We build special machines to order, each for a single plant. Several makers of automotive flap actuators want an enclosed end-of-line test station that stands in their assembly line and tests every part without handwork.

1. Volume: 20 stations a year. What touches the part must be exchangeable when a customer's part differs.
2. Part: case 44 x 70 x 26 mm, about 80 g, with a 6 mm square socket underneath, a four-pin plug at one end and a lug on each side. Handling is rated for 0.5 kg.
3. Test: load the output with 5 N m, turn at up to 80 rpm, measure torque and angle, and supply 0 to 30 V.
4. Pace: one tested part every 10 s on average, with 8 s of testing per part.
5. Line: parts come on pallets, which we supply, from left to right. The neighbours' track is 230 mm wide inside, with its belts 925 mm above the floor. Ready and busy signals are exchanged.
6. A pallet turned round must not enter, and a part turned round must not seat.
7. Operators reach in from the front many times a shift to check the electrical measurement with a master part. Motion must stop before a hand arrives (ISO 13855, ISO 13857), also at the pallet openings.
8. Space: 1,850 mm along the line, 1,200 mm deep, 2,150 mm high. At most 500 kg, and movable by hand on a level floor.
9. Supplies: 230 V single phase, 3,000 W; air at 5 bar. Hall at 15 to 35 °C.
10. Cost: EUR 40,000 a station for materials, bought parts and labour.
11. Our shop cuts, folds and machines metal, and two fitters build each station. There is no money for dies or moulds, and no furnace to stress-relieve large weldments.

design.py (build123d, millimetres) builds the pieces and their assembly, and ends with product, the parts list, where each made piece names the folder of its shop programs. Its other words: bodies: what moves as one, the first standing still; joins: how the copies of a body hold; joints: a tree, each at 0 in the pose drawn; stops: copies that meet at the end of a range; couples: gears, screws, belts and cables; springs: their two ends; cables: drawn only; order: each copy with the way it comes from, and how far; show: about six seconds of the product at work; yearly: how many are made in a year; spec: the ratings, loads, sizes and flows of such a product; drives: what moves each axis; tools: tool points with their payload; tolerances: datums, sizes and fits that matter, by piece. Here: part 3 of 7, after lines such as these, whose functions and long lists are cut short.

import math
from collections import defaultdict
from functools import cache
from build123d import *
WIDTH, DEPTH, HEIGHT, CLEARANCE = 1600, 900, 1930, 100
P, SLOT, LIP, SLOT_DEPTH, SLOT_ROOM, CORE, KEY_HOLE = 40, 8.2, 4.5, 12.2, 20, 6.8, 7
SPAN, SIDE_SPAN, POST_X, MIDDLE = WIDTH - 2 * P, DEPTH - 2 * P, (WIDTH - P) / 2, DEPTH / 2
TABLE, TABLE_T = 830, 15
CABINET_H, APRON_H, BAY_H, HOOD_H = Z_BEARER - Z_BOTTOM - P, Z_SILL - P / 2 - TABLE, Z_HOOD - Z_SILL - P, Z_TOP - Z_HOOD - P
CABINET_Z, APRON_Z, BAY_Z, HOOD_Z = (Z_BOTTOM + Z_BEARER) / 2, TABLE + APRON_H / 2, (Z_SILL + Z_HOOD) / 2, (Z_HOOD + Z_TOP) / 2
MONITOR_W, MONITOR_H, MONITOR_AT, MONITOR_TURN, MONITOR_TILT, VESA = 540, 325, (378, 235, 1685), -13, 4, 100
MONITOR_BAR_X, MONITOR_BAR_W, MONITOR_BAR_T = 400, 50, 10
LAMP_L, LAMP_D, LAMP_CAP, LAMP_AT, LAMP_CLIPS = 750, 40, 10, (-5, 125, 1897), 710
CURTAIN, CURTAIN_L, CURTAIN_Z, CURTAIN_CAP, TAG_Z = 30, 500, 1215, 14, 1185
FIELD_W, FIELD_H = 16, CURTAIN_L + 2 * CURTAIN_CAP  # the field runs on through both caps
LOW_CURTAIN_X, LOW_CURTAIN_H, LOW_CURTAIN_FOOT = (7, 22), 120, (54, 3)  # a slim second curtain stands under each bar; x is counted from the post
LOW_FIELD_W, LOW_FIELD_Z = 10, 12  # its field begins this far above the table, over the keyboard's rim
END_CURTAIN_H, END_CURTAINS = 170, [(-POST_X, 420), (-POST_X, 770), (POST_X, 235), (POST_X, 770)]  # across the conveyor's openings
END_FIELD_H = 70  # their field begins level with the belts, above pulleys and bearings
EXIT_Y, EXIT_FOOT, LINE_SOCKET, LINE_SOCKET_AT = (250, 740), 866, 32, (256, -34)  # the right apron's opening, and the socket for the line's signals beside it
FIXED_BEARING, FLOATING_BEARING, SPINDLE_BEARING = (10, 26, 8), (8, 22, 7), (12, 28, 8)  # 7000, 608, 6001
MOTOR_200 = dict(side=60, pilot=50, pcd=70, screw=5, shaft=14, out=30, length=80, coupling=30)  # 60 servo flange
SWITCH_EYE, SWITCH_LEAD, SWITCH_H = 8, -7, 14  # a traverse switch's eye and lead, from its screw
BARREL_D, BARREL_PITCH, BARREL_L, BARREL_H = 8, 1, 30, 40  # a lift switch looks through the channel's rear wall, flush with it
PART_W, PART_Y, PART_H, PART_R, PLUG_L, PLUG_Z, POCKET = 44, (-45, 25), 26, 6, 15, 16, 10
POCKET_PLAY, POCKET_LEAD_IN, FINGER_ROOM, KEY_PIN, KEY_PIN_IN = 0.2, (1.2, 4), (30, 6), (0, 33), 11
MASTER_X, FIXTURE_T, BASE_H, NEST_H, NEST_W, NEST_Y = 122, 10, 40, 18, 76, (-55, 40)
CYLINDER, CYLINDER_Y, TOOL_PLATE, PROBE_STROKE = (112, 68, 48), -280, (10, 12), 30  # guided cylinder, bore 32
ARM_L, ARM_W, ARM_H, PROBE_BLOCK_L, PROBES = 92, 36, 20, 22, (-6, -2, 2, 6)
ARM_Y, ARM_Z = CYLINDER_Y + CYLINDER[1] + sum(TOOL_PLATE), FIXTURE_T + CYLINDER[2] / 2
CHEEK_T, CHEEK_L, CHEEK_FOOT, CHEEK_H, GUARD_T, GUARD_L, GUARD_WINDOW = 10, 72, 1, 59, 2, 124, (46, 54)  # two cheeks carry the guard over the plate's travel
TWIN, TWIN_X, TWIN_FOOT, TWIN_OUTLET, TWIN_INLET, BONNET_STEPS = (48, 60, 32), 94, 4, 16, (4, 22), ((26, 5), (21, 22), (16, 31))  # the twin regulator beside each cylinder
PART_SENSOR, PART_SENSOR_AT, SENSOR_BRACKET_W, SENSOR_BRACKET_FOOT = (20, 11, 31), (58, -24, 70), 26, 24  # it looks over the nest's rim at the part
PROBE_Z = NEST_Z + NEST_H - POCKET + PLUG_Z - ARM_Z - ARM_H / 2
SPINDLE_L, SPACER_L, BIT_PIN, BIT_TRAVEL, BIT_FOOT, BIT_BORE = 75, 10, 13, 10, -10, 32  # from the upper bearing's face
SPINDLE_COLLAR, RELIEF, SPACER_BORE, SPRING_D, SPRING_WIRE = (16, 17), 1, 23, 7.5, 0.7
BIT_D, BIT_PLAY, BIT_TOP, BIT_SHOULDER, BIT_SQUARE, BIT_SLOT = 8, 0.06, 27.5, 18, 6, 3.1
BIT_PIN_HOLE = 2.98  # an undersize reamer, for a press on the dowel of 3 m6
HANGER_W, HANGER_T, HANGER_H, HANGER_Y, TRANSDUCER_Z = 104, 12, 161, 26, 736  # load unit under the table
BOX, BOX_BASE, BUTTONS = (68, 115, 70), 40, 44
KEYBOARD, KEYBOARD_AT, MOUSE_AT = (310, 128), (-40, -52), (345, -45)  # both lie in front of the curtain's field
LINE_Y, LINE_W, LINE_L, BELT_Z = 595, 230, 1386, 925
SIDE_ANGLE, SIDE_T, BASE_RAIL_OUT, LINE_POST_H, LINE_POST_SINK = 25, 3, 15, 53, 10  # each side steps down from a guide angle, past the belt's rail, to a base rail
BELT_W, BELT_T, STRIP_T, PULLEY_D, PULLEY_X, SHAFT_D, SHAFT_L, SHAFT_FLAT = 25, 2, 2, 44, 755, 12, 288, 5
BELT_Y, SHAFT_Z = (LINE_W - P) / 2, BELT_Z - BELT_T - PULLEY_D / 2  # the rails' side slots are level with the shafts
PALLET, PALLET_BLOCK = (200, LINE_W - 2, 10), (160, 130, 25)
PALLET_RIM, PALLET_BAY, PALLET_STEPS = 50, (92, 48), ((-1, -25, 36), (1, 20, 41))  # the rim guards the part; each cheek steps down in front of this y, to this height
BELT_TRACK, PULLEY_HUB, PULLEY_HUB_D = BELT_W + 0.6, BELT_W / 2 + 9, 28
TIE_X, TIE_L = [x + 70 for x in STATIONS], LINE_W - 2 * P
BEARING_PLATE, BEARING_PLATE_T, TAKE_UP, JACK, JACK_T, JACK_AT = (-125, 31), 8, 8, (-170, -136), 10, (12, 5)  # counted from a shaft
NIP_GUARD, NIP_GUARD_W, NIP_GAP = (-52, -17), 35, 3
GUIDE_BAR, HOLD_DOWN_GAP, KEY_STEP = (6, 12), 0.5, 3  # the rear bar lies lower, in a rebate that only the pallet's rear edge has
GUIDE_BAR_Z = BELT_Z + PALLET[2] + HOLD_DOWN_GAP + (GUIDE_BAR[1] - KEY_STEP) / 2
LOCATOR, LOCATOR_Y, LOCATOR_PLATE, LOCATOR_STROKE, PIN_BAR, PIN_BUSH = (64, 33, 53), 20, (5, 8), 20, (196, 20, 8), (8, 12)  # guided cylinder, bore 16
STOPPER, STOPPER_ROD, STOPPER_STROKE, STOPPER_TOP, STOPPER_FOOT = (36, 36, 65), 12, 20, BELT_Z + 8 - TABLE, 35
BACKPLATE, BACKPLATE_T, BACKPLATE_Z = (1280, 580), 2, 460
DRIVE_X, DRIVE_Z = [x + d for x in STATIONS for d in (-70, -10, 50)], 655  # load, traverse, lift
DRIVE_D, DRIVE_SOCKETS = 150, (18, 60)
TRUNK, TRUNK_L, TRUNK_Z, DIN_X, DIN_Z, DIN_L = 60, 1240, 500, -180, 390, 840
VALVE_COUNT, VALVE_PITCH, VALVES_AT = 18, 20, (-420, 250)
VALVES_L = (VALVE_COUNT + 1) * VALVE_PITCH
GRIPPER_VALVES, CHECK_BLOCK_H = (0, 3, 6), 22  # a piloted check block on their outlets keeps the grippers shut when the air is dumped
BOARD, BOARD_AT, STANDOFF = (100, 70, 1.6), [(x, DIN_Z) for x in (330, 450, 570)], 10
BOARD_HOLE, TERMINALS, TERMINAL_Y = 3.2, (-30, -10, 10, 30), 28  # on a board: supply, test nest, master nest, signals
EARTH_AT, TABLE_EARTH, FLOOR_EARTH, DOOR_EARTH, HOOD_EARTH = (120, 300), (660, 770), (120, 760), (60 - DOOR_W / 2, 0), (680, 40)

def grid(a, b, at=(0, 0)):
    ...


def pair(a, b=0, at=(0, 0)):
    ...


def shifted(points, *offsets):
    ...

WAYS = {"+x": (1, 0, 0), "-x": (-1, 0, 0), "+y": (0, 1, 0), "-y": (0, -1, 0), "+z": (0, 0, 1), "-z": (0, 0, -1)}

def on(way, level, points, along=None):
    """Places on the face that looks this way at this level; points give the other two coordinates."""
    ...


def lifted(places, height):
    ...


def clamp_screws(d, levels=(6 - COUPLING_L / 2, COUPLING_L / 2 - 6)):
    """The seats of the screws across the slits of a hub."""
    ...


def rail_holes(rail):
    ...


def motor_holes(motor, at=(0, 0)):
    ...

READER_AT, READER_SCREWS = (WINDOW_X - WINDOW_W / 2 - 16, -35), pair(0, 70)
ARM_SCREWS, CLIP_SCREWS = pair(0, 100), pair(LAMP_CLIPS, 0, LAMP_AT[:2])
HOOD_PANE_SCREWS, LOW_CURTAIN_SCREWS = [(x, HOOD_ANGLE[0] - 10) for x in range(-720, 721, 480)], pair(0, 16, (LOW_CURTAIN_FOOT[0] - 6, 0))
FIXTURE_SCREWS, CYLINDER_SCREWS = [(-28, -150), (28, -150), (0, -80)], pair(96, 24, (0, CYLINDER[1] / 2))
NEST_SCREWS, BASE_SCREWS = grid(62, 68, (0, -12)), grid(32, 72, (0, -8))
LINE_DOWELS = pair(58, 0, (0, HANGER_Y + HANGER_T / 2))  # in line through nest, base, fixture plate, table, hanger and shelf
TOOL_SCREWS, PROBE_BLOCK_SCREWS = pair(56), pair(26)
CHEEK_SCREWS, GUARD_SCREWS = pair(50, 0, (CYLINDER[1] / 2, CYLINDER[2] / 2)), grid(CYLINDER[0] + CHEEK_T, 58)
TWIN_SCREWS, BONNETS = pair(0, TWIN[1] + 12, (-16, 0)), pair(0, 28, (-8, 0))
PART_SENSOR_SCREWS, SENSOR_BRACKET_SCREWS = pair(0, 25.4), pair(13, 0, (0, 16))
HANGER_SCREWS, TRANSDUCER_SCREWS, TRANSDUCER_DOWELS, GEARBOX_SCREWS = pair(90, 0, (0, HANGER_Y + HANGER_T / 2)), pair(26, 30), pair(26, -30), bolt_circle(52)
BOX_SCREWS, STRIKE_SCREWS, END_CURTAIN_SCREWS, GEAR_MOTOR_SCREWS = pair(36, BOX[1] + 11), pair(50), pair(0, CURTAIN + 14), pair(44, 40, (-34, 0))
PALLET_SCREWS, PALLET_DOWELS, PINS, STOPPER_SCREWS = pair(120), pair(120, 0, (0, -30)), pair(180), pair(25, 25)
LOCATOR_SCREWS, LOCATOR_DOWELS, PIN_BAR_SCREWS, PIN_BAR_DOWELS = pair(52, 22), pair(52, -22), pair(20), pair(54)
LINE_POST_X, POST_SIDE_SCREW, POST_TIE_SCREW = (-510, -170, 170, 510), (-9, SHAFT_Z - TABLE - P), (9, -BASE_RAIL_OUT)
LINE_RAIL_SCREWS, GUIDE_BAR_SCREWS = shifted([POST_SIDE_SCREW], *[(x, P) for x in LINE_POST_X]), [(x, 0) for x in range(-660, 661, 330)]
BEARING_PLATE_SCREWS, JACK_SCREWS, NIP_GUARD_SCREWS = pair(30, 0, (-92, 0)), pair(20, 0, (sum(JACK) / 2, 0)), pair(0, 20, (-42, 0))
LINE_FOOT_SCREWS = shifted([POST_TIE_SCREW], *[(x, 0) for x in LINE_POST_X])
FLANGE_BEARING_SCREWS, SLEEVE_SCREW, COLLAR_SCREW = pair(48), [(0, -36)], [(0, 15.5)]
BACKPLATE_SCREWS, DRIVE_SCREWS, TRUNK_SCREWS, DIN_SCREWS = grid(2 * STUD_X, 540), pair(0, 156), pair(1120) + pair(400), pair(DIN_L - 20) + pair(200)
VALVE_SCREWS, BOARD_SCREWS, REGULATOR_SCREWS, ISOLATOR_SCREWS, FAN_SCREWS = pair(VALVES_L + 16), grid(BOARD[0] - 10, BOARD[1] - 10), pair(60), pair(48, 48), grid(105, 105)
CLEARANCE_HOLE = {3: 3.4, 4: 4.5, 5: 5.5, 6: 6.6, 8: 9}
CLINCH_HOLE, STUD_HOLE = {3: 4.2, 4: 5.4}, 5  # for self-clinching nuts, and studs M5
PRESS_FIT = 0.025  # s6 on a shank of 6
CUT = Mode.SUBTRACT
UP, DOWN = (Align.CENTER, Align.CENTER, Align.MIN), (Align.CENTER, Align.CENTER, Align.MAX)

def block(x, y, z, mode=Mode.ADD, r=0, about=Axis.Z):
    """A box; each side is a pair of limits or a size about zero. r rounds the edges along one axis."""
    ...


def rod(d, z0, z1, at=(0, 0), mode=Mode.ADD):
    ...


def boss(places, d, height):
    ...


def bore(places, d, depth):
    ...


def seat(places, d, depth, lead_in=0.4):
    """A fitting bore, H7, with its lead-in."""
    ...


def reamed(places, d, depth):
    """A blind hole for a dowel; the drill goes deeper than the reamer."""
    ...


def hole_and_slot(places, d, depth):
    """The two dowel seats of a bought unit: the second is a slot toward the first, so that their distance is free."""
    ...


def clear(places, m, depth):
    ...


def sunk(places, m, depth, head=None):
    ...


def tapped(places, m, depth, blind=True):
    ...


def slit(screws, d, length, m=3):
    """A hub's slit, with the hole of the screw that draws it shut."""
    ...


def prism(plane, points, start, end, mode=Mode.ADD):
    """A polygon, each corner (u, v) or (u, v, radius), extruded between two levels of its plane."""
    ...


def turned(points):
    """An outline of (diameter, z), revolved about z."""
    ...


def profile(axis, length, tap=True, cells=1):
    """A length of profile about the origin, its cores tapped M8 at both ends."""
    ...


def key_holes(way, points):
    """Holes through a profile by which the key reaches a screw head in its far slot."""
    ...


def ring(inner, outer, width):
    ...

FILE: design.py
def make_motor_plug():
    """An angled hood over a socket of the 60 motor; its lead leaves sideways."""
    socket = MOTOR_200["side"] / 2 + 10
    with BuildPart() as part:
        block((socket - 6, socket + 10), 19, 21, r=1.5, about=Axis.X)
        block((0, socket), 16, 18, CUT)
    return part.part


def make_servo_rotor(motor):
    d, out, length = motor["shaft"], motor["out"], motor["length"]
    with BuildPart() as part:
        turned([(0, 21 - length), (d, 21 - length), (d, 35 - length), (motor["side"] / 2, 35 - length), (motor["side"] / 2, -12), (d, -12), (d, out - 0.5), (d - 1, out), (0, out)])
    return part.part


def rail_outline(rail, play=0):
    w, h = rail["w"] / 2 + play, rail["h"]
    half = [(w, 0), (w, 0.45 * h), (w - 1.5, 0.58 * h), (w - 1.5, 0.68 * h), (w, 0.8 * h), (w, h + play)]
    return half + [(-u, v) for u, v in reversed(half)]


def make_guide_rail(rail):
    with BuildPart() as part:
        prism(Plane.XY, rail_outline(rail), 0, rail["length"])
        clear(on("+y", rail["h"], rail_holes(rail)), rail["screw"], rail["h"])
        bore(on("+y", rail["h"], rail_holes(rail)), rail["head"], rail["sink"])
    return part.part


def make_guide_block(rail):
    width, length, steel = rail["block"]
    with BuildPart() as part:
        block(width, (4, rail["top"]), steel)
        block(width - 1, (4, rail["top"] - 0.5), length)  # end caps with their seals
        prism(Plane.XY, rail_outline(rail, 0.05), -length, length, CUT)
        bore(on("+y", rail["top"], grid(*rail["holes"])), rail["screw"], rail["deep"])
    return part.part


def make_limit_switch():
    with BuildPart() as part:
        block(7.5, (0, 7), 24)
        block(7.5, (0, SWITCH_H), (SWITCH_EYE - 4, SWITCH_EYE + 4))
        clear(on("+y", 7, [(0, 0)]), 3, 7)
    return part.part


def make_lift_switch():
    with BuildPart() as part:
        turned([(0, 0), (BARREL_D, 0), (BARREL_D, BARREL_L - 5), (5, BARREL_L - 5), (5, BARREL_L), (0, BARREL_L)])
    return part.part


# Fixtures and load unit
def make_fixture_plate():
    wide, narrow, step = CYLINDER[0] / 2 - 0.5, NEST_W / 2, ARM_Y + 10
    with BuildPart() as part:
        prism(Plane.XY, [(-wide, CYLINDER_Y, 3), (wide, CYLINDER_Y, 3), (wide, step), (narrow, step + 18, 8), (narrow, 45, 3), (-narrow, 45, 3), (-narrow, step + 18, 8), (-wide, step)], 0, FIXTURE_T)
        sunk(on("+z", FIXTURE_T, FIXTURE_SCREWS), 6, FIXTURE_T)
        tapped(on("+z", FIXTURE_T, BASE_SCREWS + shifted(CYLINDER_SCREWS, (0, CYLINDER_Y))), 6, FIXTURE_T, blind=False)
        seat(on("+z", FIXTURE_T, LINE_DOWELS), 6, FIXTURE_T)
        bore(on("+z", FIXTURE_T, [(0, 0)]), 22, FIXTURE_T)
    return part.part


def make_nest_base():
    with BuildPart() as part:
        block(NEST_W, NEST_Y, (-BASE_H, 0), r=3)
        seat(on("+z", 0, [(0, 0)]), SPINDLE_BEARING[1], 2 * (SPINDLE_BEARING[2] + SPACER_L))
        bore(on("+z", 0, [(0, 0)]), SPACER_BORE, BASE_H)
        sunk(on("+z", 0, BASE_SCREWS), 6, BASE_H, head=9)
        tapped(on("+z", 0, NEST_SCREWS), 4, 10)
        seat(on("+z", 0, LINE_DOWELS), 6, BASE_H)
    return part.part


def part_pocket(top):
    """The pocket with its lead-in, room for the fingers, and the hole of the pin on which the plug of a reversed part lands"""
    (flare, depth), middle = POCKET_LEAD_IN, (0, sum(PART_Y) / 2)
    with BuildSketch(Plane.XY.offset(top - depth), mode=Mode.PRIVATE) as outline, Locations(middle):
        RectangleRounded(PART_W + 2 * POCKET_PLAY, PART_Y[1] - PART_Y[0] + 2 * POCKET_PLAY, PART_R)
    extrude(outline.sketch, amount=depth - POCKET, mode=CUT)
    extrude(outline.sketch, amount=depth, taper=-math.degrees(math.atan(flare / depth)), mode=CUT)
    block(NEST_W + 12, FINGER_ROOM[0], (top - FINGER_ROOM[1], top), CUT, r=5.5)
    reamed(on("+z", top, [KEY_PIN]), 6, KEY_PIN_IN)


def make_nest():
    with BuildPart() as part:
        block(NEST_W, NEST_Y, (0, NEST_H), r=3)
        part_pocket(NEST_H)
        bore(on("+z", NEST_H, [(0, 0)]), 22, NEST_H)
        sunk(on("+z", NEST_H, NEST_SCREWS), 4, NEST_H)
        seat(on("+z", NEST_H, LINE_DOWELS), 6, NEST_H)
    return part.part


def make_guided_cylinder_body():
    w, length, h = CYLINDER
    with BuildPart() as part:
        block(w, (0, length), (0, h), r=2, about=Axis.Y)
        with Locations((0, 0, 14), (0, 0, h - 14)):
            block(w, 3, 3, CUT)
        with GridLocations(36, 0, 2, 1):
            block(5, (0, length), (h - 4, h), CUT)  # grooves for the reed switches
        bore(on("+y", length, [(x, h / 2) for x in (-32, 0, 32)]), 16.1, length - 4)
        sunk(on("+z", h, CYLINDER_SCREWS), 6, h, head=7)
        bore(on("+z", h, CYLINDER_PORTS), 5, 5)
        bore(CYLINDER_FLANKS, 6, 10)
    return part.part


CYLINDER_PORTS = pair(0, 40, (0, CYLINDER[1] / 2))
CYLINDER_FLANKS = on("-x", -CYLINDER[0] / 2, CHEEK_SCREWS) + on("+x", CYLINDER[0] / 2, CHEEK_SCREWS)


def make_guided_cylinder_plate():
    w, length, h = CYLINDER
    face = length + sum(TOOL_PLATE)
    with BuildPart() as part:
        block(w - 2, (face - TOOL_PLATE[1], face), (2, h - 2), r=3, about=Axis.Y)
        boss(on("+y", 4, [(x, h / 2) for x in (-32, 0, 32)]), 16, face - 10)
        bore(on("+y", face, shifted(TOOL_SCREWS, (0, h / 2))), 6, 12)
    return part.part


def make_cylinder_cheek():
    """It stands against the cylinder's flank, x = 0, about the cylinder's middle."""
    with BuildPart() as part:
        block((0, CHEEK_T), CHEEK_L, (CHEEK_FOOT, CHEEK_H), r=3, about=Axis.X)
        sunk(on("+x", CHEEK_T, shifted(CHEEK_SCREWS, (-CYLINDER[1] / 2, FIXTURE_T))), 6, CHEEK_T)
        tapped(on("+z", CHEEK_H, [(CHEEK_T / 2, y) for _, y in GUARD_SCREWS[:2]]), 3, 9)
    return part.part


def make_slide_guard():
    """It lies on the cheeks, about the cylinder's middle, and keeps fingers out of the gap behind the tool plate."""
    wide, narrow, end = CYLINDER[0] / 2 + CHEEK_T, CYLINDER[0] / 2, CHEEK_L / 2
    half = [(wide, -end, 3), (wide, end, 3), (narrow, end + CHEEK_T), (narrow, GUARD_L - end, 3)]
    with BuildPart() as part:
        prism(Plane.XY, half + [(-u, *rest) for u, *rest in reversed(half)], 0, GUARD_T)
        block(*GUARD_WINDOW, (0, GUARD_T), CUT, r=4)
        clear(on("+z", GUARD_T, GUARD_SCREWS), 3, GUARD_T)
    return part.part


def make_twin_regulator():
    """Two channels. Their outlets look upward on the +x side; they are fed at either end, and the other is plugged."""
    w, length, h = TWIN
    with BuildPart() as part:
        block(w, length, (0, h), r=3)
        with Locations((TWIN_SCREWS[0][0], 0)):
            block(14, length + 24, (0, TWIN_FOOT), r=3)
        for k, way in ((-1, "-y"), (1, "+y")):
            boss(on(way, k * length / 2, pair(10, 0, (0, TWIN_INLET[1]))), 9, TWIN_INLET[0])
        boss(on("+z", h, shifted(CYLINDER_PORTS, (TWIN_OUTLET, -CYLINDER[1] / 2))), 9, TWIN_INLET[0])
        for d, height in BONNET_STEPS:  # collar, bonnet, and the seal over the setting screw
            boss(on("+z", h, BONNETS), d, height)
        chamfer(part.edges().group_by(Axis.Z)[-1], 1.5)
        clear(on("+z", TWIN_FOOT, TWIN_SCREWS), 4, TWIN_FOOT)
    return part.part


def make_sensor_bracket():
    """The sensor lies on its face y = 0; its foot points to +y."""
    t, level = GUARD_T, PART_SENSOR_AT[2]
    with BuildPart() as part:
        prism(Plane.YZ, [(0, 0, 2 * t), (SENSOR_BRACKET_FOOT, 0), (SENSOR_BRACKET_FOOT, t), (t, t, t), (t, level + 18), (0, level + 18)], -SENSOR_BRACKET_W / 2, SENSOR_BRACKET_W / 2)
        clear(on("-y", 0, shifted(PART_SENSOR_SCREWS, (0, level))), 3, t)
        clear(on("-z", 0, SENSOR_BRACKET_SCREWS), 4, t)
    return part.part


def make_part_sensor():
    """Its window looks toward +x."""
    with BuildPart() as part:
        block(*PART_SENSOR, r=1.5, about=Axis.Y)
        block((PART_SENSOR[0] / 2 - 0.5, PART_SENSOR[0]), 8, (-2, 12), CUT)
        bore(on("+y", PART_SENSOR[1] / 2, PART_SENSOR_SCREWS), 3, PART_SENSOR[1])
    return part.part


def make_air_elbow():
    with BuildPart() as part:
        turned([(0, -3.5), (5, -3.5), (5, 0), (9, 0), (9, 13), (5, 13), (5, 16), (8, 16), (8, 20), (0, 20)])
        boss(on("+x", 0, [(0, 8)]), 8, 17)
        bore(on("+x", 17, [(0, 8)]), 4, 12)
        bore(on("+x", 17, [(0, 8)]), 2, 17)
        rod(2.4, -3.5, 10, mode=CUT)
    return part.part


def make_probe_arm():
    half = [(35, 0, 2), (35, 10, 2), (ARM_W / 2, 10, 4.5), (ARM_W / 2, ARM_L, 2)]
    with BuildPart() as part:
        prism(Plane.XY, half + [(-u, v, r) for u, v, r in reversed(half)], -ARM_H / 2, ARM_H / 2)
        clear(on("-y", 0, TOOL_SCREWS), 6, 10)
        tapped(on("+z", ARM_H / 2, shifted(PROBE_BLOCK_SCREWS, (0, ARM_L - PROBE_BLOCK_L / 2))), 4, 10)
    return part.part


def make_probe_block():
    with BuildPart() as part:
        block(ARM_W, PROBE_BLOCK_L, (0, PROBE_Z + 7), r=2)
        clear(on("+z", PROBE_Z + 7, PROBE_BLOCK_SCREWS), 4, PROBE_Z + 7)
        seat(on("+y", PROBE_BLOCK_L / 2, [(x, PROBE_Z) for x in PROBES]), 2.5, PROBE_BLOCK_L, lead_in=0.15)
    return part.part


def make_spring_probe():
    with BuildPart() as part:
        turned([(0, -26), (1.5, -26), (1.5, -22), (2.5, -22), (2.5, -7), (2.52, -6), (2.52, -3), (2.5, -3), (2.5, 0), (3, 0), (3, 1), (1.4, 1), (1.4, 13), (0, 13)])
    return part.part


def make_spindle():
    groove, (collar, top) = -2 * SPINDLE_BEARING[2] - SPACER_L, SPINDLE_COLLAR
    with BuildPart() as part:
        turned([(0, -SPINDLE_L), (11, -SPINDLE_L), (12, 0.5 - SPINDLE_L), (12, groove - 1.1), (11.5, groove - 1.1), (11.5, groove), (12, groove), (12, 0),
                (collar, 0), (collar, top - 0.5), (collar - 1, top), (0, top)])
        with Locations((0, 0, -RELIEF / 2)):
            Torus(SPINDLE_BEARING[0] / 2, RELIEF / 2, mode=CUT)
        bore(on("+z", top, [(0, 0)]), BIT_D, BIT_BORE + top)
        with BuildSketch(Plane.YZ), Locations((0, BIT_PIN - BIT_TRAVEL / 2)):
            SlotCenterToCenter(BIT_TRAVEL, BIT_SLOT, rotation=90)
        extrude(amount=collar, both=True, mode=CUT)
    return part.part


def make_bit():
    with BuildPart() as part:
        turned([(0, BIT_FOOT), (7, BIT_FOOT), (BIT_D - BIT_PLAY, BIT_FOOT + 0.5), (BIT_D - BIT_PLAY, BIT_TOP - 1.5), (5, BIT_TOP), (0, BIT_TOP)])
        with PolarLocations(0, 4):
            block((BIT_SQUARE / 2, BIT_D), BIT_D, (BIT_SHOULDER, BIT_TOP), CUT)
        bore(on("+x", BIT_D / 2, [(0, BIT_PIN)]), BIT_PIN_HOLE, BIT_D)
    return part.part


def make_bit_spring():
    return ring(SPRING_D - 2 * SPRING_WIRE, SPRING_D, BIT_BORE + BIT_FOOT)


def make_bearing_spacer():
    return ring(SPACER_BORE, SPINDLE_BEARING[1] - 0.2, SPACER_L)


def make_load_hanger():
    transducer = (0, TRANSDUCER_Z - TABLE + TABLE_T)
    with BuildPart() as part:
        block(HANGER_W, (HANGER_Y, HANGER_Y + HANGER_T), (-HANGER_H, 0))
        tapped(on("+z", 0, HANGER_SCREWS) + on("-z", -HANGER_H, HANGER_SCREWS), 6, 16)
        reamed(on("+z", 0, LINE_DOWELS) + on("-z", -HANGER_H, LINE_DOWELS), 6, 15)
        clear(on("-y", HANGER_Y, shifted(TRANSDUCER_SCREWS, transducer)), 4, HANGER_T)
        seat(on("-y", HANGER_Y, shifted(TRANSDUCER_DOWELS, transducer)), 4, HANGER_T)
    return part.part


def make_load_shelf():
    with BuildPart() as part:
        block(HANGER_W, (-34, HANGER_Y + HANGER_T + 4), (-HANGER_T, 0), r=3)
        seat(on("-z", -HANGER_T, [(0, 0)]), 40, HANGER_T)
        clear(on("-z", -HANGER_T, GEARBOX_SCREWS), 5, HANGER_T)
        sunk(on("-z", -HANGER_T, HANGER_SCREWS), 6, HANGER_T)
        seat(on("-z", -HANGER_T, LINE_DOWELS), 6, HANGER_T)
    return part.part


GEARBOX_L = 80
INPUT_CLAMP = clamp_screws(30, [12 - GEARBOX_L])


def make_gearbox_case():
    with BuildPart() as part:
        rod(60, -50, 0)
        rod(39.96, 0, 3)
        block(60, 60, (-GEARBOX_L, -50), r=3)
        rod(14.1, -20, 3, mode=CUT)
        rod(30.1, -GEARBOX_L, -19.9, mode=CUT)
        rod(MOTOR_200["pilot"], -GEARBOX_L, 3 - GEARBOX_L, mode=CUT)
        bore(on("+z", 0, GEARBOX_SCREWS) + on("-z", -GEARBOX_L, motor_holes(MOTOR_200)), 5, 12)
        bore(lifted(INPUT_CLAMP, 30), 7, 30)  # for the key
    return part.part


def make_gearbox_output():
    with BuildPart() as part:
        turned([(0, -40), (30, -40), (30, -20), (14, -20), (14, 34.5), (13, 35), (0, 35)])
    return part.part


def make_gearbox_input():
    with BuildPart() as part:
        turned([(14, 5 - GEARBOX_L), (30, 5 - GEARBOX_L), (30, -40.5), (0, -40.5), (0, -48), (14, -48)])
        slit(INPUT_CLAMP, 30, 18)
    return part.part


def make_transducer_case():
    with BuildPart() as part:
        block(40, (-24, HANGER_Y), 50, r=3)
        rod(12.1, -25, 25, mode=CUT)
        rod(20.1, -15.05, 15.05, mode=CUT)
        boss(on("+x", 20, [(0, 0)]), 12, 10)
        bore(on("+y", HANGER_Y, TRANSDUCER_SCREWS), 4, 10)
        hole_and_slot(on("+y", HANGER_Y, TRANSDUCER_DOWELS), 4, 10)
    return part.part


def make_transducer_shaft():
    with BuildPart() as part:
        rod(12, -45, 45)
        chamfer(part.edges().filter_by(GeomType.CIRCLE), 0.5)
        rod(20, -15, 15)
    return part.part


# Conveyor
def make_conveyor_side():
    """Angle 25 x 25 x 3. Its inner face, y = 0, guides the pallets, and its foot lies on the posts."""
    with BuildPart() as part:
        block(LINE_L, (0, SIDE_T), (0, SIDE_ANGLE))
        block(LINE_L, (0, SIDE_ANGLE), (0, SIDE_T))
        clear(on("-y", 0, shifted(GUIDE_BAR_SCREWS, (0, GUIDE_BAR_Z - TABLE - P - LINE_POST_H))), 4, SIDE_T)
        clear(on("-z", 0, [(-x, -y) for x, y in LINE_FOOT_SCREWS]), 6, SIDE_T)
    return part.part


def make_conveyor_post():
    """It stands on the base rail, and carries the belt's rail on its face y = 0 and the guide angle on its top."""
    with BuildPart() as part:
        block(P, (-SIDE_ANGLE, 0), (0, LINE_POST_H))
        sunk(on("-y", -SIDE_ANGLE, [POST_SIDE_SCREW]), 5, SIDE_ANGLE, head=LINE_POST_SINK)
        clear(on("-z", 0, [POST_TIE_SCREW]), 6, LINE_POST_H)
    return part.part


def make_base_rail():
    with BuildPart() as part:
        profile("x", LINE_L, tap=False)
    return part.part


def make_conveyor_rail():
    with BuildPart() as part:
        profile("x", LINE_L, tap=False)
        key_holes("+y", [(x, 0) for x in TIE_X])
    return part.part


def make_conveyor_tie():  # sets the width of the track
    with BuildPart() as part:
        profile("y", TIE_L)
    return part.part


def make_slide_strip():
    """It lies on y = 0 over the rail's slot and carries the belt"""
    half = [(15, -STRIP_T), (15, 0), (4.05, 0), (4.05, LIP), (4.5, LIP), (3.8, 7), (3, 7), (3, 0)]
    with BuildPart() as part:
        prism(Plane.XY, half + [(-u, v) for u, v in reversed(half)], -LINE_L / 2, LINE_L / 2)
    return part.part


def make_guide_bar():
    """Holds the pallets down against the locating pins. Its holes are off centre: turned over, it lies lower"""
    with BuildPart() as part:
        block(LINE_L, GUIDE_BAR[0], GUIDE_BAR[1])
        tapped(on("-y", -GUIDE_BAR[0] / 2, shifted(GUIDE_BAR_SCREWS, (0, -KEY_STEP / 2))), 4, GUIDE_BAR[0], blind=False)
    return part.part


def make_bearing_plate():
    """It lies on z = 0, the conveyor's outside, with the shaft on the z axis; the slots are the belt's take-up"""
    with BuildPart() as part:
        block(BEARING_PLATE, P, (0, BEARING_PLATE_T), r=4)
        with BuildSketch(), Locations(*BEARING_PLATE_SCREWS):
            SlotCenterToCenter(2 * TAKE_UP, CLEARANCE_HOLE[6])
        extrude(amount=BEARING_PLATE_T, mode=CUT)
        rod(SHAFT_D + 4, 0, BEARING_PLATE_T, mode=CUT)
        tapped(on("-z", 0, FLANGE_BEARING_SCREWS), 6, BEARING_PLATE_T, blind=False)
        clear(on("-z", 0, NIP_GUARD_SCREWS), 4, BEARING_PLATE_T)
    return part.part


def make_jack_block():  # its screw pushes an idler's bearing plate, to tension and track the belt
    with BuildPart() as part:
        block(JACK, P, (0, JACK_T))
        clear(on("-z", 0, JACK_SCREWS), 5, JACK_T)
        tapped(on("+x", JACK[1], [JACK_AT]), 5, 12, blind=False)
        clear(on("-x", JACK[0], [JACK_AT]), 5, JACK[1] - JACK[0] - 12)
    return part.part


def make_nip_guard():  # fills the room between the belt's runs up to the pulley
    with BuildPart() as part:
        block(NIP_GUARD, P, (-NIP_GUARD_W, 0))
        rod(PULLEY_D + 2 * NIP_GAP, -NIP_GUARD_W, 0, mode=CUT)
        tapped(on("+z", 0, NIP_GUARD_SCREWS), 4, 13)
    return part.part


def make_conveyor_shaft():
    with BuildPart() as part:
        boss(on("+y", -SHAFT_L / 2, [(0, 0)]), SHAFT_D, SHAFT_L)
        block(SHAFT_D, SHAFT_L, (SHAFT_FLAT, SHAFT_D), CUT)
    return part.part


def make_pulley():
    half = BELT_TRACK / 2
    with BuildPart() as part:
        turned([(SHAFT_D, -half - 2), (PULLEY_D + 3, -half - 2), (PULLEY_D + 3, -half), (PULLEY_D, -half), (PULLEY_D, half), (PULLEY_D + 3, half), (PULLEY_D + 3, half + 2),
                (PULLEY_HUB_D, half + 2), (PULLEY_HUB_D, PULLEY_HUB + 5.5), (PULLEY_HUB_D - 1, PULLEY_HUB + 6), (SHAFT_D, PULLEY_HUB + 6)])
        tapped(on("+x", PULLEY_HUB_D / 2, [(0, PULLEY_HUB)]), 5, 10, blind=False)
    return part.part


def make_belt():
    with BuildPart() as part:
        with BuildSketch(Plane.XZ):
            SlotCenterToCenter(2 * PULLEY_X, PULLEY_D + 2 * BELT_T)
            SlotCenterToCenter(2 * PULLEY_X, PULLEY_D, mode=CUT)
        extrude(amount=BELT_W / 2, both=True)
    return part.part


def make_flange_bearing_housing():
    with BuildPart() as part:
        prism(Plane.XY, [(-40, 0, 7), (0, -22, 19), (40, 0, 7), (0, 22, 19)], 0, 6)
        rod(34, 0, 12)
        rod(19.1, 0, 12, mode=CUT)
        rod(24.1, 2.95, 9.05, mode=CUT)
        bore(on("+z", 6, FLANGE_BEARING_SCREWS), 7, 6)
    return part.part


def make_flange_bearing_ring():
    with BuildPart() as part:
        turned([(SHAFT_D, 1), (19, 1), (19, 3), (24, 3), (24, 9), (19, 9), (19, 19), (SHAFT_D, 19)])
        bore(on("+y", 9.5, COLLAR_SCREW), 4, 5)
    return part.part


def make_gear_motor_case():
    foot = TABLE - SHAFT_Z
    with BuildPart() as part:
        block((-70, 20), 60, (foot, 19), r=6, about=Axis.Y)
        boss(on("-x", -70, [(0, -38)]), 56, 105)
        bore(on("+y", 30, [(0, 0)]), 22.1, 60)
        bore(on("+y", 10.05, [(0, 0)]), 32.1, 20.1)
        bore(on("-z", foot, GEAR_MOTOR_SCREWS), 6, 12)
    return part.part


def make_gear_motor_sleeve():
    with BuildPart() as part:
        boss(on("+y", -42, [(0, 0)]), 22, 74)
        bore(on("+z", 11, SLEEVE_SCREW), 5, 7)
        boss(on("+y", -10, [(0, 0)]), 32, 20)
        with BuildSketch(Plane.XZ):
            Circle(SHAFT_D / 2)
            with Locations((0, SHAFT_FLAT)):
                Rectangle(SHAFT_D, 4, align=(Align.CENTER, Align.MIN), mode=CUT)
        extrude(amount=42, both=True, mode=CUT)
    return part.part


def make_pallet_plate():
    with BuildPart() as part:
        block(*PALLET[:2], (0, PALLET[2]), r=10)
        block(PALLET[0], (PALLET[1] / 2 - GUIDE_BAR[0] - 1, PALLET[1]), (PALLET[2] - KEY_STEP, PALLET[2]), CUT)  # the key
        tapped(on("+z", PALLET[2], PALLET_SCREWS), 6, PALLET[2], blind=False)
        seat(on("+z", PALLET[2], PALLET_DOWELS), 6, PALLET[2])
        seat(on("+z", PALLET[2], shifted(PINS, (0, LOCATOR_Y))), PIN_BUSH[1], PALLET[2])
    return part.part


def make_pallet_block():
    (length, width, deck), (bay, back) = PALLET_BLOCK, PALLET_BAY
    with BuildPart() as part:
        block(length, width, (0, PALLET_RIM), r=5)
        block(bay, (-width, back), (deck, PALLET_RIM), CUT, r=8)
        for side, y, height in PALLET_STEPS:
            block((0, side * length), (-width, y), (height, PALLET_RIM), CUT)
        part_pocket(deck)
        sunk(on("+z", PALLET_RIM, PALLET_SCREWS), 6, PALLET_RIM, head=PALLET_RIM - deck + 9)
        reamed(on("-z", 0, PALLET_DOWELS), 6, 13)
    return part.part


LINE_PORTS, LOCATOR_RODS = [(0, 14), (0, 32)], [(x, 0) for x in (-22, 0, 22)]
LOCATOR_TOP = LOCATOR[2] + sum(LOCATOR_PLATE) + LOCATOR_STROKE


def make_locator_body():
    with BuildPart() as part:
        block(*LOCATOR[:2], (0, LOCATOR[2]), r=2)
        bore(on("+z", LOCATOR[2], LOCATOR_RODS), 10.04, LOCATOR[2] - 3)
        bore(on("-z", 0, LOCATOR_SCREWS), 4, 12)
        hole_and_slot(on("-z", 0, LOCATOR_DOWELS), 4, 12)
        bore(on("-y", -LOCATOR[1] / 2, LINE_PORTS), 5, 4.5)
    return part.part


def make_locator_rod():
    with BuildPart() as part:
        block(LOCATOR[0] - 2, 25, (LOCATOR_TOP - LOCATOR_PLATE[1], LOCATOR_TOP), r=2)
        boss(on("-z", LOCATOR_TOP, LOCATOR_RODS), 10, LOCATOR_TOP - LOCATOR_STROKE - 3)
        bore(on("+z", LOCATOR_TOP, PIN_BAR_SCREWS), 4, LOCATOR_PLATE[1])
        hole_and_slot(on("+z", LOCATOR_TOP, PIN_BAR_DOWELS), 4, 6)
    return part.part


def make_pin_bar():
    with BuildPart() as part:
        block(*PIN_BAR[:2], (0, PIN_BAR[2]), r=3)
        sunk(on("+z", PIN_BAR[2], PIN_BAR_SCREWS), 4, PIN_BAR[2])
        seat(on("+z", PIN_BAR[2], PIN_BAR_DOWELS), 4, PIN_BAR[2])
        seat(on("+z", PIN_BAR[2], PINS), 6, PIN_BAR[2])
    return part.part


def make_stopper_body():
    with BuildPart() as part:
        block(*STOPPER[:2], (0, STOPPER[2]), r=2)
        bore(on("+z", STOPPER[2], [(0, 0)]), STOPPER_ROD + 0.1, STOPPER[2] - 5)
        sunk(on("+z", STOPPER[2], STOPPER_SCREWS), 4, STOPPER[2], head=STOPPER[2] - STOPPER_FOOT)
        bore(on("-y", -STOPPER[1] / 2, LINE_PORTS), 5, 4.5)
    return part.part


def make_stopper_rod():
    with BuildPart() as part:
        rod(STOPPER_ROD, STOPPER_STROKE + 5, STOPPER_TOP)
        chamfer(part.edges().sort_by(Axis.Z)[-1], 1)
    return part.part


def make_pallet_sensor():
    with BuildPart() as part:
        turned([(0, -32), (7, -32), (7, -27), (12, -27), (12, 25), (10.5, 25), (10.5, 30), (0, 30)])
    return part.part


def make_locating_pin():
    with BuildPart() as part:
        turned([(0, -7), (5, -7), (6 + PRESS_FIT, -6.5), (6 + PRESS_FIT, 0), (PIN_BUSH[0] - 0.1, 0), (PIN_BUSH[0] - 0.1, 5.5), (4, 10.5), (0, 10.5)])
    return part.part


# Operator's equipment
def button_box_base(socket, length):
    with BuildPart() as part:
        block(*BOX[:2], (0, BOX_BASE), r=8)
        with Locations(*BOX_SCREWS):
            block(12, 14, (0, 3), r=1)
        block(BOX[0] - 6, BOX[1] - 6, (4, BOX_BASE), CUT, r=5)
        clear(on("-z", 0, BOX_SCREWS), 4, 3)
        boss(socket, 12, length)  # keyed M12 socket
    return part.part


def make_start_box_base():
    return button_box_base(on("+y", BOX[1] / 2, [(0, BOX_BASE / 2)]), 8)


def make_stop_box_base():
    return button_box_base(on("-z", 0, [(0, 0)]), TABLE_T + 6)


def make_button_box_lid():
    with BuildPart() as part:
        block(*BOX[:2], (BOX_BASE, BOX[2]), r=8)
        fillet(part.edges().group_by(Axis.Z)[-1], 4)
        block(BOX[0] - 6, BOX[1] - 6, (BOX_BASE, BOX[2] - 4), CUT, r=5)
        bore(on("+z", BOX[2], pair(0, BUTTONS)), 22, 4)
    return part.part


def make_push_button():
    with BuildPart() as part:
        turned([(0, -40), (28, -40), (28, -4), (22, -4), (22, 0), (29, 0), (28, 9), (23, 9), (23, 12), (20, 13), (0, 13)])
    return part.part


def make_stop_button():
    with BuildPart() as part:
        turned([(0, -40), (28, -40), (28, -4), (22, -4), (22, 0), (29, 0), (28, 10), (20, 10), (20, 17), (40, 17), (40, 29), (0, 29)])
        fillet(part.edges().filter_by(GeomType.CIRCLE).sort_by(Axis.Z)[-1], 7)
    return part.part


def make_keyboard():
    with BuildPart() as part:
        block(*KEYBOARD, (0, 11), r=6)
        with Locations((0, 10, 11)), GridLocations(19.5, 19.5, 15, 5):
            Box(16, 16, 5, align=UP)
        with Locations((0, -49, 11)):
            Box(133, 16, 5, align=UP)
            with GridLocations(214.5, 0, 2, 1), GridLocations(19.5, 0, 4, 1):
                Box(16, 16, 5, align=UP)
    return part.part


def make_mouse():
    with BuildPart() as part:
        for z, y, a, b in ((0, 0, 29, 52), (12, 0, 31, 55), (26, -5, 26, 44), (35, -10, 11, 20)):
            with BuildSketch(Plane.XY.offset(z)), Locations((0, y)):
                Ellipse(a, b)
        loft()
        boss(on("+x", -3, [(26, 23)]), 20, 6)
    return part.part


def make_monitor_case():
    """The screen lies on y = 0 and looks toward -y."""
    with BuildPart() as part:
        block(MONITOR_W, (0, 16), MONITOR_H, r=5, about=Axis.Y)
        block(360, (16, 40), 220, r=30, about=Axis.Y)
        block(MONITOR_W - 16, (0, 2), (18 - MONITOR_H / 2, MONITOR_H / 2 - 8), CUT)
        bore(on("+y", 40, grid(VESA, VESA)), 4, 10)  # VESA 100
    return part.part


def make_monitor_screen():
    with BuildPart() as part:
        block(MONITOR_W - 16, (0.5, 2), (18 - MONITOR_H / 2, MONITOR_H / 2 - 8))
    return part.part


MONITOR_POSE = Rot(0, 0, MONITOR_TURN) * Rot(MONITOR_TILT, 0, 0)
ARM_FOOT = (MONITOR_BAR_X - MONITOR_AT[0], MIDDLE - P / 2 - MONITOR_BAR_T - MONITOR_AT[1])


def make_monitor_arm():  # about the monitor's origin, as set
    with BuildPart() as part:
        with Locations(MONITOR_POSE):
            block(VESA + 16, (40, 43), VESA + 16, r=6, about=Axis.Y)
            block(36, (43, 75), 44)
            clear(on("+y", 43, grid(VESA, VESA)), 4, 3)
        with Locations(ARM_FOOT):
            block(44, (-5, 0), 130, r=6, about=Axis.Y)
            block(26, (62 - ARM_FOOT[1], 0), 36)
            rod(34, -24, 24, (0, -24))
            clear(on("+y", 0, ARM_SCREWS), 6, 5)
    return part.part

def make_monitor_bar():
    with BuildPart() as part:
        block(MONITOR_BAR_W, (-MONITOR_BAR_T, 0), HOOD_H + 2 * P - 10)
        clear(on("-y", -MONITOR_BAR_T, pair(0, HOOD_H + P)), 6, MONITOR_BAR_T)
        tapped(on("-y", -MONITOR_BAR_T, shifted(ARM_SCREWS, (0, MONITOR_AT[2] - HOOD_Z))), 6, MONITOR_BAR_T, blind=False)
    return part.part


def make_code_reader():
    with BuildPart() as part:
        block(24, 96, (-45, 0), r=6, about=Axis.X)
        bore(on("+z", 0, READER_SCREWS), 4, 9)
        rod(12, 0, 10)  # keyed M12 socket
    return part.part


def make_tube_lamp():
    tube = LAMP_L / 2 - LAMP_CAP
    with BuildPart() as part:
        boss(on("+x", -tube, [(0, 0)]), LAMP_D, 2 * tube)
        boss(on("+x", tube, [(0, 0)]) + on("-x", -tube, [(0, 0)]), LAMP_D + 5, LAMP_CAP)
        chamfer([e for e in part.edges().filter_by(GeomType.CIRCLE) if abs(e.center().X) > tube + 1], 2)
        with GridLocations(0, LAMP_D, 1, 2):
            block(2 * tube, 2, 1.5, CUT)  # seams between back and diffuser
    return part.part


def make_lamp_clip():
    top = HEIGHT - LAMP_AT[2]
    with BuildPart() as part:
        boss(on("+x", -9, [(0, 0)]), LAMP_D + 4, 18)
        block(18, 22, (LAMP_D / 2 - 4, top))
        bore(on("+x", 9, [(0, 0)]), LAMP_D, 18)
        block(18, 30, (-LAMP_D, 0), CUT)
        bore(on("+z", top, [(0, 0)]), 5, 12)
    return part.part


def make_curtain_bar():
    """Its back lies on x = 0 and its window looks toward +x."""
    with BuildPart() as part:
        block((0, CURTAIN), CURTAIN, CURTAIN_L, r=4)
        block((CURTAIN - 2, CURTAIN), FIELD_W, CURTAIN_L, CUT)
    return part.part


def make_curtain_window():
    with BuildPart() as part:
        block((CURTAIN - 2, CURTAIN), FIELD_W, FIELD_H)
    return part.part


def make_low_curtain():
    """It stands on z = 0, clear of the bar's lower screw, and its window looks toward +x"""
    (back, face), (toe, t) = LOW_CURTAIN_X, LOW_CURTAIN_FOOT
    with BuildPart() as part:
        block((back, toe), CURTAIN, (0, t), r=4)
        block((back, face), CURTAIN, (0, LOW_CURTAIN_H), r=4)
        block((face - 1, face), LOW_FIELD_W, (LOW_FIELD_Z, LOW_CURTAIN_H), CUT)
        clear(on("-z", 0, LOW_CURTAIN_SCREWS), 4, t)
    return part.part


def make_end_curtain():
    """It stands on z = 0, and its window looks toward +y"""
    with BuildPart() as part:
        block(CURTAIN, CURTAIN + 28, (0, 3), r=4)
        block(CURTAIN, CURTAIN, (0, END_CURTAIN_H), r=4)
        block(FIELD_W, (CURTAIN / 2 - 1, CURTAIN), (BELT_Z - TABLE, BELT_Z - TABLE + END_FIELD_H), CUT)
        clear(on("-z", 0, END_CURTAIN_SCREWS), 4, 3)
    return part.part


def make_tag_holder():
    with BuildPart() as part:
        block(P - 4, (-8, 0), 90, r=3, about=Axis.Y)
        block(P - 10, (-6, -2), (-40, 45), CUT)
    return part.part


def make_curtain_cap():
    with BuildPart() as part:
        block((0, CURTAIN), CURTAIN, (0, CURTAIN_CAP), r=4)
        block((CURTAIN - 2, CURTAIN), FIELD_W, (0, CURTAIN_CAP), CUT)
        block((0, 3), 20, (0, CURTAIN_CAP + 20))
        clear(on("+x", 3, [(0, CURTAIN_CAP + 11)]), 5, 3)
    return part.part


# Cabinet equipment: each stands on z = 0 with y upward
BACKPLATE_NUTS = {3: shifted(BOARD_SCREWS, *BOARD_AT),
                  4: shifted(DRIVE_SCREWS, *[(x, DRIVE_Z) for x in DRIVE_X]) + shifted(TRUNK_SCREWS, (0, TRUNK_Z)) + shifted(DIN_SCREWS, (DIN_X, DIN_Z)) + shifted(VALVE_SCREWS, VALVES_AT)}


def make_backplate():
    with BuildPart() as part:
        block(*BACKPLATE, (-BACKPLATE_T, 0), r=5)
        clear(on("+z", 0, BACKPLATE_SCREWS + shifted([EARTH_AT], (0, -BACKPLATE_Z))), 5, BACKPLATE_T)
        for m, places in BACKPLATE_NUTS.items():
            bore(on("+z", 0, shifted(places, (0, -BACKPLATE_Z))), CLINCH_HOLE[m], BACKPLATE_T)
    return part.part


def make_servo_drive():
    with BuildPart() as part:
        block(40, 170, (0, 4))
        block(40, 140, (0, 140))
        with Locations(*grid(*DRIVE_SOCKETS)):
            block(12, 44, (140, DRIVE_D))  # keyed sockets: motor and encoder below, bus and safe torque off, in and out, above
        with Locations((20, 0, 20), (20, 0, 35), (20, 0, 50)):
            block(16, 140, 8, CUT)
        clear(on("+z", 4, DRIVE_SCREWS), 4, 4)
    return part.part


def make_wiring_duct():
    with BuildPart() as part:
        block(TRUNK_L, TRUNK, (0, TRUNK))
        block(TRUNK_L, TRUNK + 1.2, (TRUNK - 2, TRUNK))  # the bead for the lid
        block(TRUNK_L, TRUNK - 4, (2, TRUNK), CUT)
        with GridLocations(20, 0, 61, 1):
            block(12, 2 * TRUNK, (10, TRUNK), CUT)
        clear(on("+z", 2, TRUNK_SCREWS), 4, 2)
    return part.part


def make_duct_lid():
    half = shifted([(2, 1.5), (2, -4), (0.8, -4), (0.05, -2), (0.65, -2), (0.65, 0)], (TRUNK / 2, TRUNK))
    with BuildPart() as part:
        prism(Plane.YZ, half + [(-u, v) for u, v in reversed(half)], -TRUNK_L / 2, TRUNK_L / 2)
    return part.part


def make_din_rail():  # TS 35 x 7.5
    half = [(13.5, 0), (13.5, 6.5), (17.5, 6.5), (17.5, 7.5), (12.5, 7.5), (12.5, 1)]
    with BuildPart() as part:
        prism(Plane.YZ, half + [(-u, v) for u, v in reversed(half)], -DIN_L / 2, DIN_L / 2)
        clear(on("+z", 1, DIN_SCREWS), 4, 1)
    return part.part


def make_din_unit(width, height, depth):
    """A housing with terminal shoulders, and a foot that snaps over the rail."""
    half = [(18, 3), (17, 6.5), (17.55, 6.5), (17.55, 7.5)]
    with BuildPart() as part:
        block(width, height, (3, depth - 18))
        block(width, height - 36, (3, depth))
        prism(Plane.YZ, half + [(-u, v) for u, v in reversed(half)], -width, width, CUT)
        block(width, (-20.5, -19), (3, 22), CUT)
    return part.part


def make_valve_terminal():
    with BuildPart() as part:
        block(VALVES_L + 30, 70, (0, 8))
        block(VALVES_L, 70, (0, 28))
        with GridLocations(VALVE_PITCH, 0, VALVE_COUNT, 1):
            block(18, 84, (28, 58))
        with Locations(*[(VALVE_PITCH * (valve - (VALVE_COUNT - 1) / 2), 0) for valve in GRIPPER_VALVES]):
            block(18, 50, (58, 58 + CHECK_BLOCK_H))
        clear(on("+z", 8, VALVE_SCREWS), 4, 8)
    return part.part


def make_air_service_unit():
    with BuildPart() as part:
        block(90, 40, (0, 50), r=4)
        boss(on("+y", 20, [(-20, 26)]), 30, 42)
        boss(on("-y", -20, [(-20, 26)]), 36, 80)
        boss(on("+z", 50, [(-20, 0)]), 38, 16)
        block((10, 40), (20, 60), (10, 40))
        bore(on("-z", 0, REGULATOR_SCREWS), 4, 9)
    return part.part


def make_isolator():
    with BuildPart() as part:
        block(64, 64, (-9, 0), r=5)
        rod(45, 0, 48)
        rod(48, -13, -9)
        block(12, 52, (-30, -13), r=4)
        bore(on("+z", 0, ISOLATOR_SCREWS), 4, 8)
    return part.part


def make_fan():
    with BuildPart() as part:
        block(120, 120, (0, 25), r=6)
        rod(114, 0, 25, mode=CUT)
        rod(42, 2, 25)
        with PolarLocations(0, 4):
            block((0, 59), 5, (22, 25))
        with PolarLocations(37, 7), Locations(Location((0, 0, 11), (35, 0, 0))):
            Box(37, 22, 1.5)
        clear(on("-z", 0, FAN_SCREWS), 4, 25)
    return part.part


def make_bulkhead(thread, way):
    """A cable gland or a hose union: its shoulder lies on z = 0, and its thread points to +z."""
    with BuildPart() as part:
        with BuildSketch():
            RegularPolygon(thread / 2 + 2, 6, major_radius=False)
        extrude(amount=-6)
        rod(thread, -20, 12)
        rod(way, -20, 12, mode=CUT)
    return part.part


def make_line_socket():
    """Its flange lies on z = 0, and its thread points to +z."""
    with BuildPart() as part:
        turned([(0, -4), (24, -4), (24, -16), (30, -16), (30, -4), (LINE_SOCKET + 10, -4), (LINE_SOCKET + 10, 0), (LINE_SOCKET, 0), (LINE_SOCKET, 12), (0, 12)])
        block(3, (10, 13), (-16, -4))  # its key
    return part.part


def make_grommet(hole, way, wall):
    with BuildPart() as part:
        turned([(way, 2), (hole + 6, 2), (hole + 6, 0), (hole, 0), (hole, -wall), (hole + 1.2, -wall), (hole - 2, -wall - 3), (way, -wall - 3)])
    return part.part


def make_instrument(width, depth, height):
    with BuildPart() as part:
        block(width, depth, (8, height), r=4)
        boss(on("+z", 0, grid(width - 50, depth - 50)), 24, 8)
        with Locations((0, -depth / 2, height / 2)), GridLocations(14, 0, 10, 1):
            block(6, 4, height - 50, CUT)
    return part.part


def make_shunt_board():
    with BuildPart() as part:
        block(*BOARD[:2], (0, BOARD[2]))
        bore(on("+z", BOARD[2], BOARD_SCREWS), BOARD_HOLE, BOARD[2])
    return part.part


def make_ring_terminal():
    with BuildPart() as part:
        rod(10, 0, 1)
        block((0, 9), 4, (0, 1))
        boss(on("+x", 8, [(0, 2.6)]), 5, 9)
        bore(on("+x", 17, [(0, 2.6)]), 3, 9)
        clear(on("+z", 1, [(0, 0)]), 5, 1)
    return part.part


def make_standoff():
    with BuildPart() as part:
        with BuildSketch():
            RegularPolygon(2.75, 6, major_radius=False)
        extrude(amount=STANDOFF)
        rod(3, -6, 0)
        bore(on("+z", STANDOFF, [(0, 0)]), 3, 7)
    return part.part


# Fasteners
HEX_KEY = {3: 2.5, 4: 3, 5: 4, 6: 5, 8: 6}


def hex_socket(across, top, depth):
    corners = [(across / math.sqrt(3) * math.cos(k * math.pi / 3), across / math.sqrt(3) * math.sin(k * math.pi / 3)) for k in range(6)]
    prism(Plane.XY, corners, top - depth, top, CUT)


def make_cap_screw(m, length):  # ISO 4762
    head = {3: 5.5, 4: 7, 5: 8.5, 6: 10, 8: 13}[m]
    with BuildPart() as part:
        turned([(0, -length), (m, -length), (m, 0), (head, 0), (head, m), (0, m)])
        hex_socket(HEX_KEY[m], m, 0.55 * m)
    return part.part


def make_button_screw(m, length):  # ISO 7380
    head, high = {3: 5.7, 4: 7.6, 5: 9.5, 6: 10.5, 8: 14}[m], 0.55 * m
    with BuildPart() as part:
        turned([(0, -length), (m, -length), (m, 0), (head, 0), (0.92 * head, 0.4 * high), (0.55 * head, high), (0, high)])
        hex_socket(0.62 * m, high, 0.35 * m)
    return part.part


def make_set_screw(m, length):  # ISO 4026
    with BuildPart() as part:
        rod(m, -length, 0)
        hex_socket(m / 2, 0, m / 2)
    return part.part


def make_hexagon_screw(m, length, across, head):  # ISO 4017, threaded to the head
    with BuildPart() as part:
        with BuildSketch():
            RegularPolygon(across / 2, 6, major_radius=False)
        extrude(amount=head)
        rod(m, -length, 0)
    return part.part


def make_nut(m, across, height):
    with BuildPart() as part:
        with BuildSketch():
            RegularPolygon(across / 2, 6, major_radius=False)
            Circle(m / 2, mode=CUT)
        extrude(amount=height)
    return part.part


def make_clinch_nut(m, d, height):
    with BuildPart() as part:
        turned([(m, -0.9), (CLINCH_HOLE[m], -0.9), (CLINCH_HOLE[m], 0), (d, 0), (d, height), (m, height)])
    return part.part


def make_clinch_stud():
    with BuildPart() as part:
        turned([(0, 0), (STUD_HOLE, 0), (STUD_HOLE, 9.4), (3.8, 10), (0, 10)])
    return part.part


def make_dowel(d, length):  # ISO 2338, or ISO 8734 if hardened
    with BuildPart() as part:
        rod(d, 0, length)
        chamfer(part.edges().filter_by(GeomType.CIRCLE), d / 10)
    return part.part


def make_hammer_nut(m):
    """Turned and tight: its shoulders lie on z = 0, and the slot runs along x."""
    with BuildPart() as part:
        prism(Plane.YZ, [(-9.5, 0), (-9.5, -2.5), (-7, -5), (7, -5), (9.5, -2.5), (9.5, 0)], -3.9, 3.9)
        prism(Plane.XY, [(-3.9, -9.5, 3.5), (3.9, -9.5), (3.9, 9.5, 3.5), (-3.9, 9.5)], -5, 0, Mode.INTERSECT)
        prism(Plane.XY, [(-3.9, -3.9, 3.5), (3.9, -3.9), (3.9, 3.9, 3.5), (-3.9, 3.9)], 0, 2.2)
        rod(m, -5, 3, mode=CUT)
    return part.part


# Where each copy goes, in the order of assembly. Screws in the axes, load units, slides and conveyor are set with medium thread locker.
PLACES, BODIES, FASTENERS = defaultdict(list), defaultdict(list, frame=[]), {}
JOINS, JOINTS, STOPS, COUPLES, DRIVES, SPRINGS, TOOLS = ([] for _ in range(7))
HERE, EARTHS = Location(), {}


def numbers(vector):
    return [round(v, 4) + 0 for v in vector]


class Group:
    """What is put together in one go. Places and ways are given in its own axes, which lie at base."""

    def __init__(self, name, base=HERE, body="frame"):
        self.name, self.base, self.body, self.steps = name, base, body, []

    def point(self, *xyz):
        return numbers((self.base * Pos(*xyz)).position)

    def way(self, way, place=HERE):
        return numbers((self.base * place * Pos(*WAYS[way])).position - (self.base * place).position)

    def copy(self, piece, place=HERE, body=None):
        PLACES[piece].append(self.base * place)
        name = f"{piece}-{len(PLACES[piece])}"
        BODIES[body or self.body].append(name)
        return name

    def step(self, names, way="+z", travel=60, place=HERE, **how):
        straight = {} if "path" in how or "in_place" in how else {"from": self.way(way, place), "travel": travel}
        self.steps.append({"put": names, **straight, **how} if self.steps else {"put": names})
        return names

    def put(self, piece, place=HERE, way="+z", travel=60, body=None):
        return self.step([self.copy(piece, place, body)], way, travel)[0]

    def put_all(self, piece, places, way="+z", travel=60, body=None):
        return self.step([self.copy(piece, place, body) for place in places], way, travel)

    def unit(self, parts, place=HERE, way="+z", travel=60):
        """The parts of one bought unit, each with the body that carries it."""
        return self.step([self.copy(piece, place, body) for piece, body in parts.items()], way, travel)

    def take(self, group, way="+z", travel=60, place=HERE, **how):
        first = not self.steps
        self.steps.append({"group": group.name, "steps": group.steps})
        self.steps.append({"put": ["@" + group.name]}) if first else self.step(["@" + group.name], way, travel, place, **how)

    def fit(self, piece, places, travel, body=None, then=(), **how):
        """Small parts, each of which comes along its own axis; then lists further moves outward."""
        batches = defaultdict(list)
        for place in places:
            batches[tuple(self.way("+z", place))].append(self.copy(piece, place, body))
        for way, names in batches.items():
            move = {"path": [[travel * v for v in way], *then]} if then else {"from": list(way), "travel": travel}
            self.steps.append({"put": names, **move, **how})
        return [name for names in batches.values() for name in names]

    def screws(self, m, length, places, kind="Cap", body=None, travel=None, **how):
        piece = f"{kind} screw M{m}x{length}"
        FASTENERS[piece] = {"bought": f"{dict(Cap='ISO4762', Button='ISO7380', Set='ISO4026', Hexagon='ISO4017')[kind]} M{m}x{length}"}
        return self.fit(piece, places, travel or length + 5, body, **how)

    def dowels(self, piece, places, sunk_by, holder, body=None):
        """places lie on the face of the holder, into which they are pressed this far."""
        for dowel in self.fit(piece, lifted(places, -sunk_by), sunk_by + 10, body):
            join("press", dowel, holder)

    def hammer_nuts(self, m, places):
        """places lie on a profile's face, with x along the slot."""
        for place in lifted(places, -LIP):
            quarter = {"at": numbers((self.base * place).position), "axis": self.way("+z", place), "angle": 90}
            self.step([self.copy(f"Hammer nut M{m}", place)], "+z", 15, place, turn=quarter)

    def joint(self, name, kind, carrier, at, way, limits=None, **more):
        JOINTS.append({"name": name, "type": kind, "on": carrier, "moves": name, "at": self.point(*at), "axis": self.way(way), **({"range": list(limits)} if limits else {}), **more})


def join(kind, first, *others):
    JOINS.extend([first, other, kind] for other in others)


def drive(joint, by, rated, peak, speed, **more):
    DRIVES.append({"joint": joint, "by": list(by), "rated": round(rated, 1), "peak": round(peak, 1), "speed": speed, **more})


def end_screws(group, axis, length, centres):
    """The screws in a rail's ends, whose heads slide along the slots of the profiles that it joins."""
    ends = on("+" + axis, length / 2 + LIP, [(0, 0)]) + on("-" + axis, -length / 2 - LIP, [(0, 0)])
    group.screws(8, 20, [Pos(*centre) * end for centre in centres for end in ends], "Button")


def slide_in(group, piece, axis, length, centre, way, travel):
    rail = Group(f"{piece.lower()} {len(PLACES[piece]) + 1}")
    rail.put(piece, Pos(*centre))
    end_screws(rail, axis, length, [centre])
    group.take(rail, way, travel)
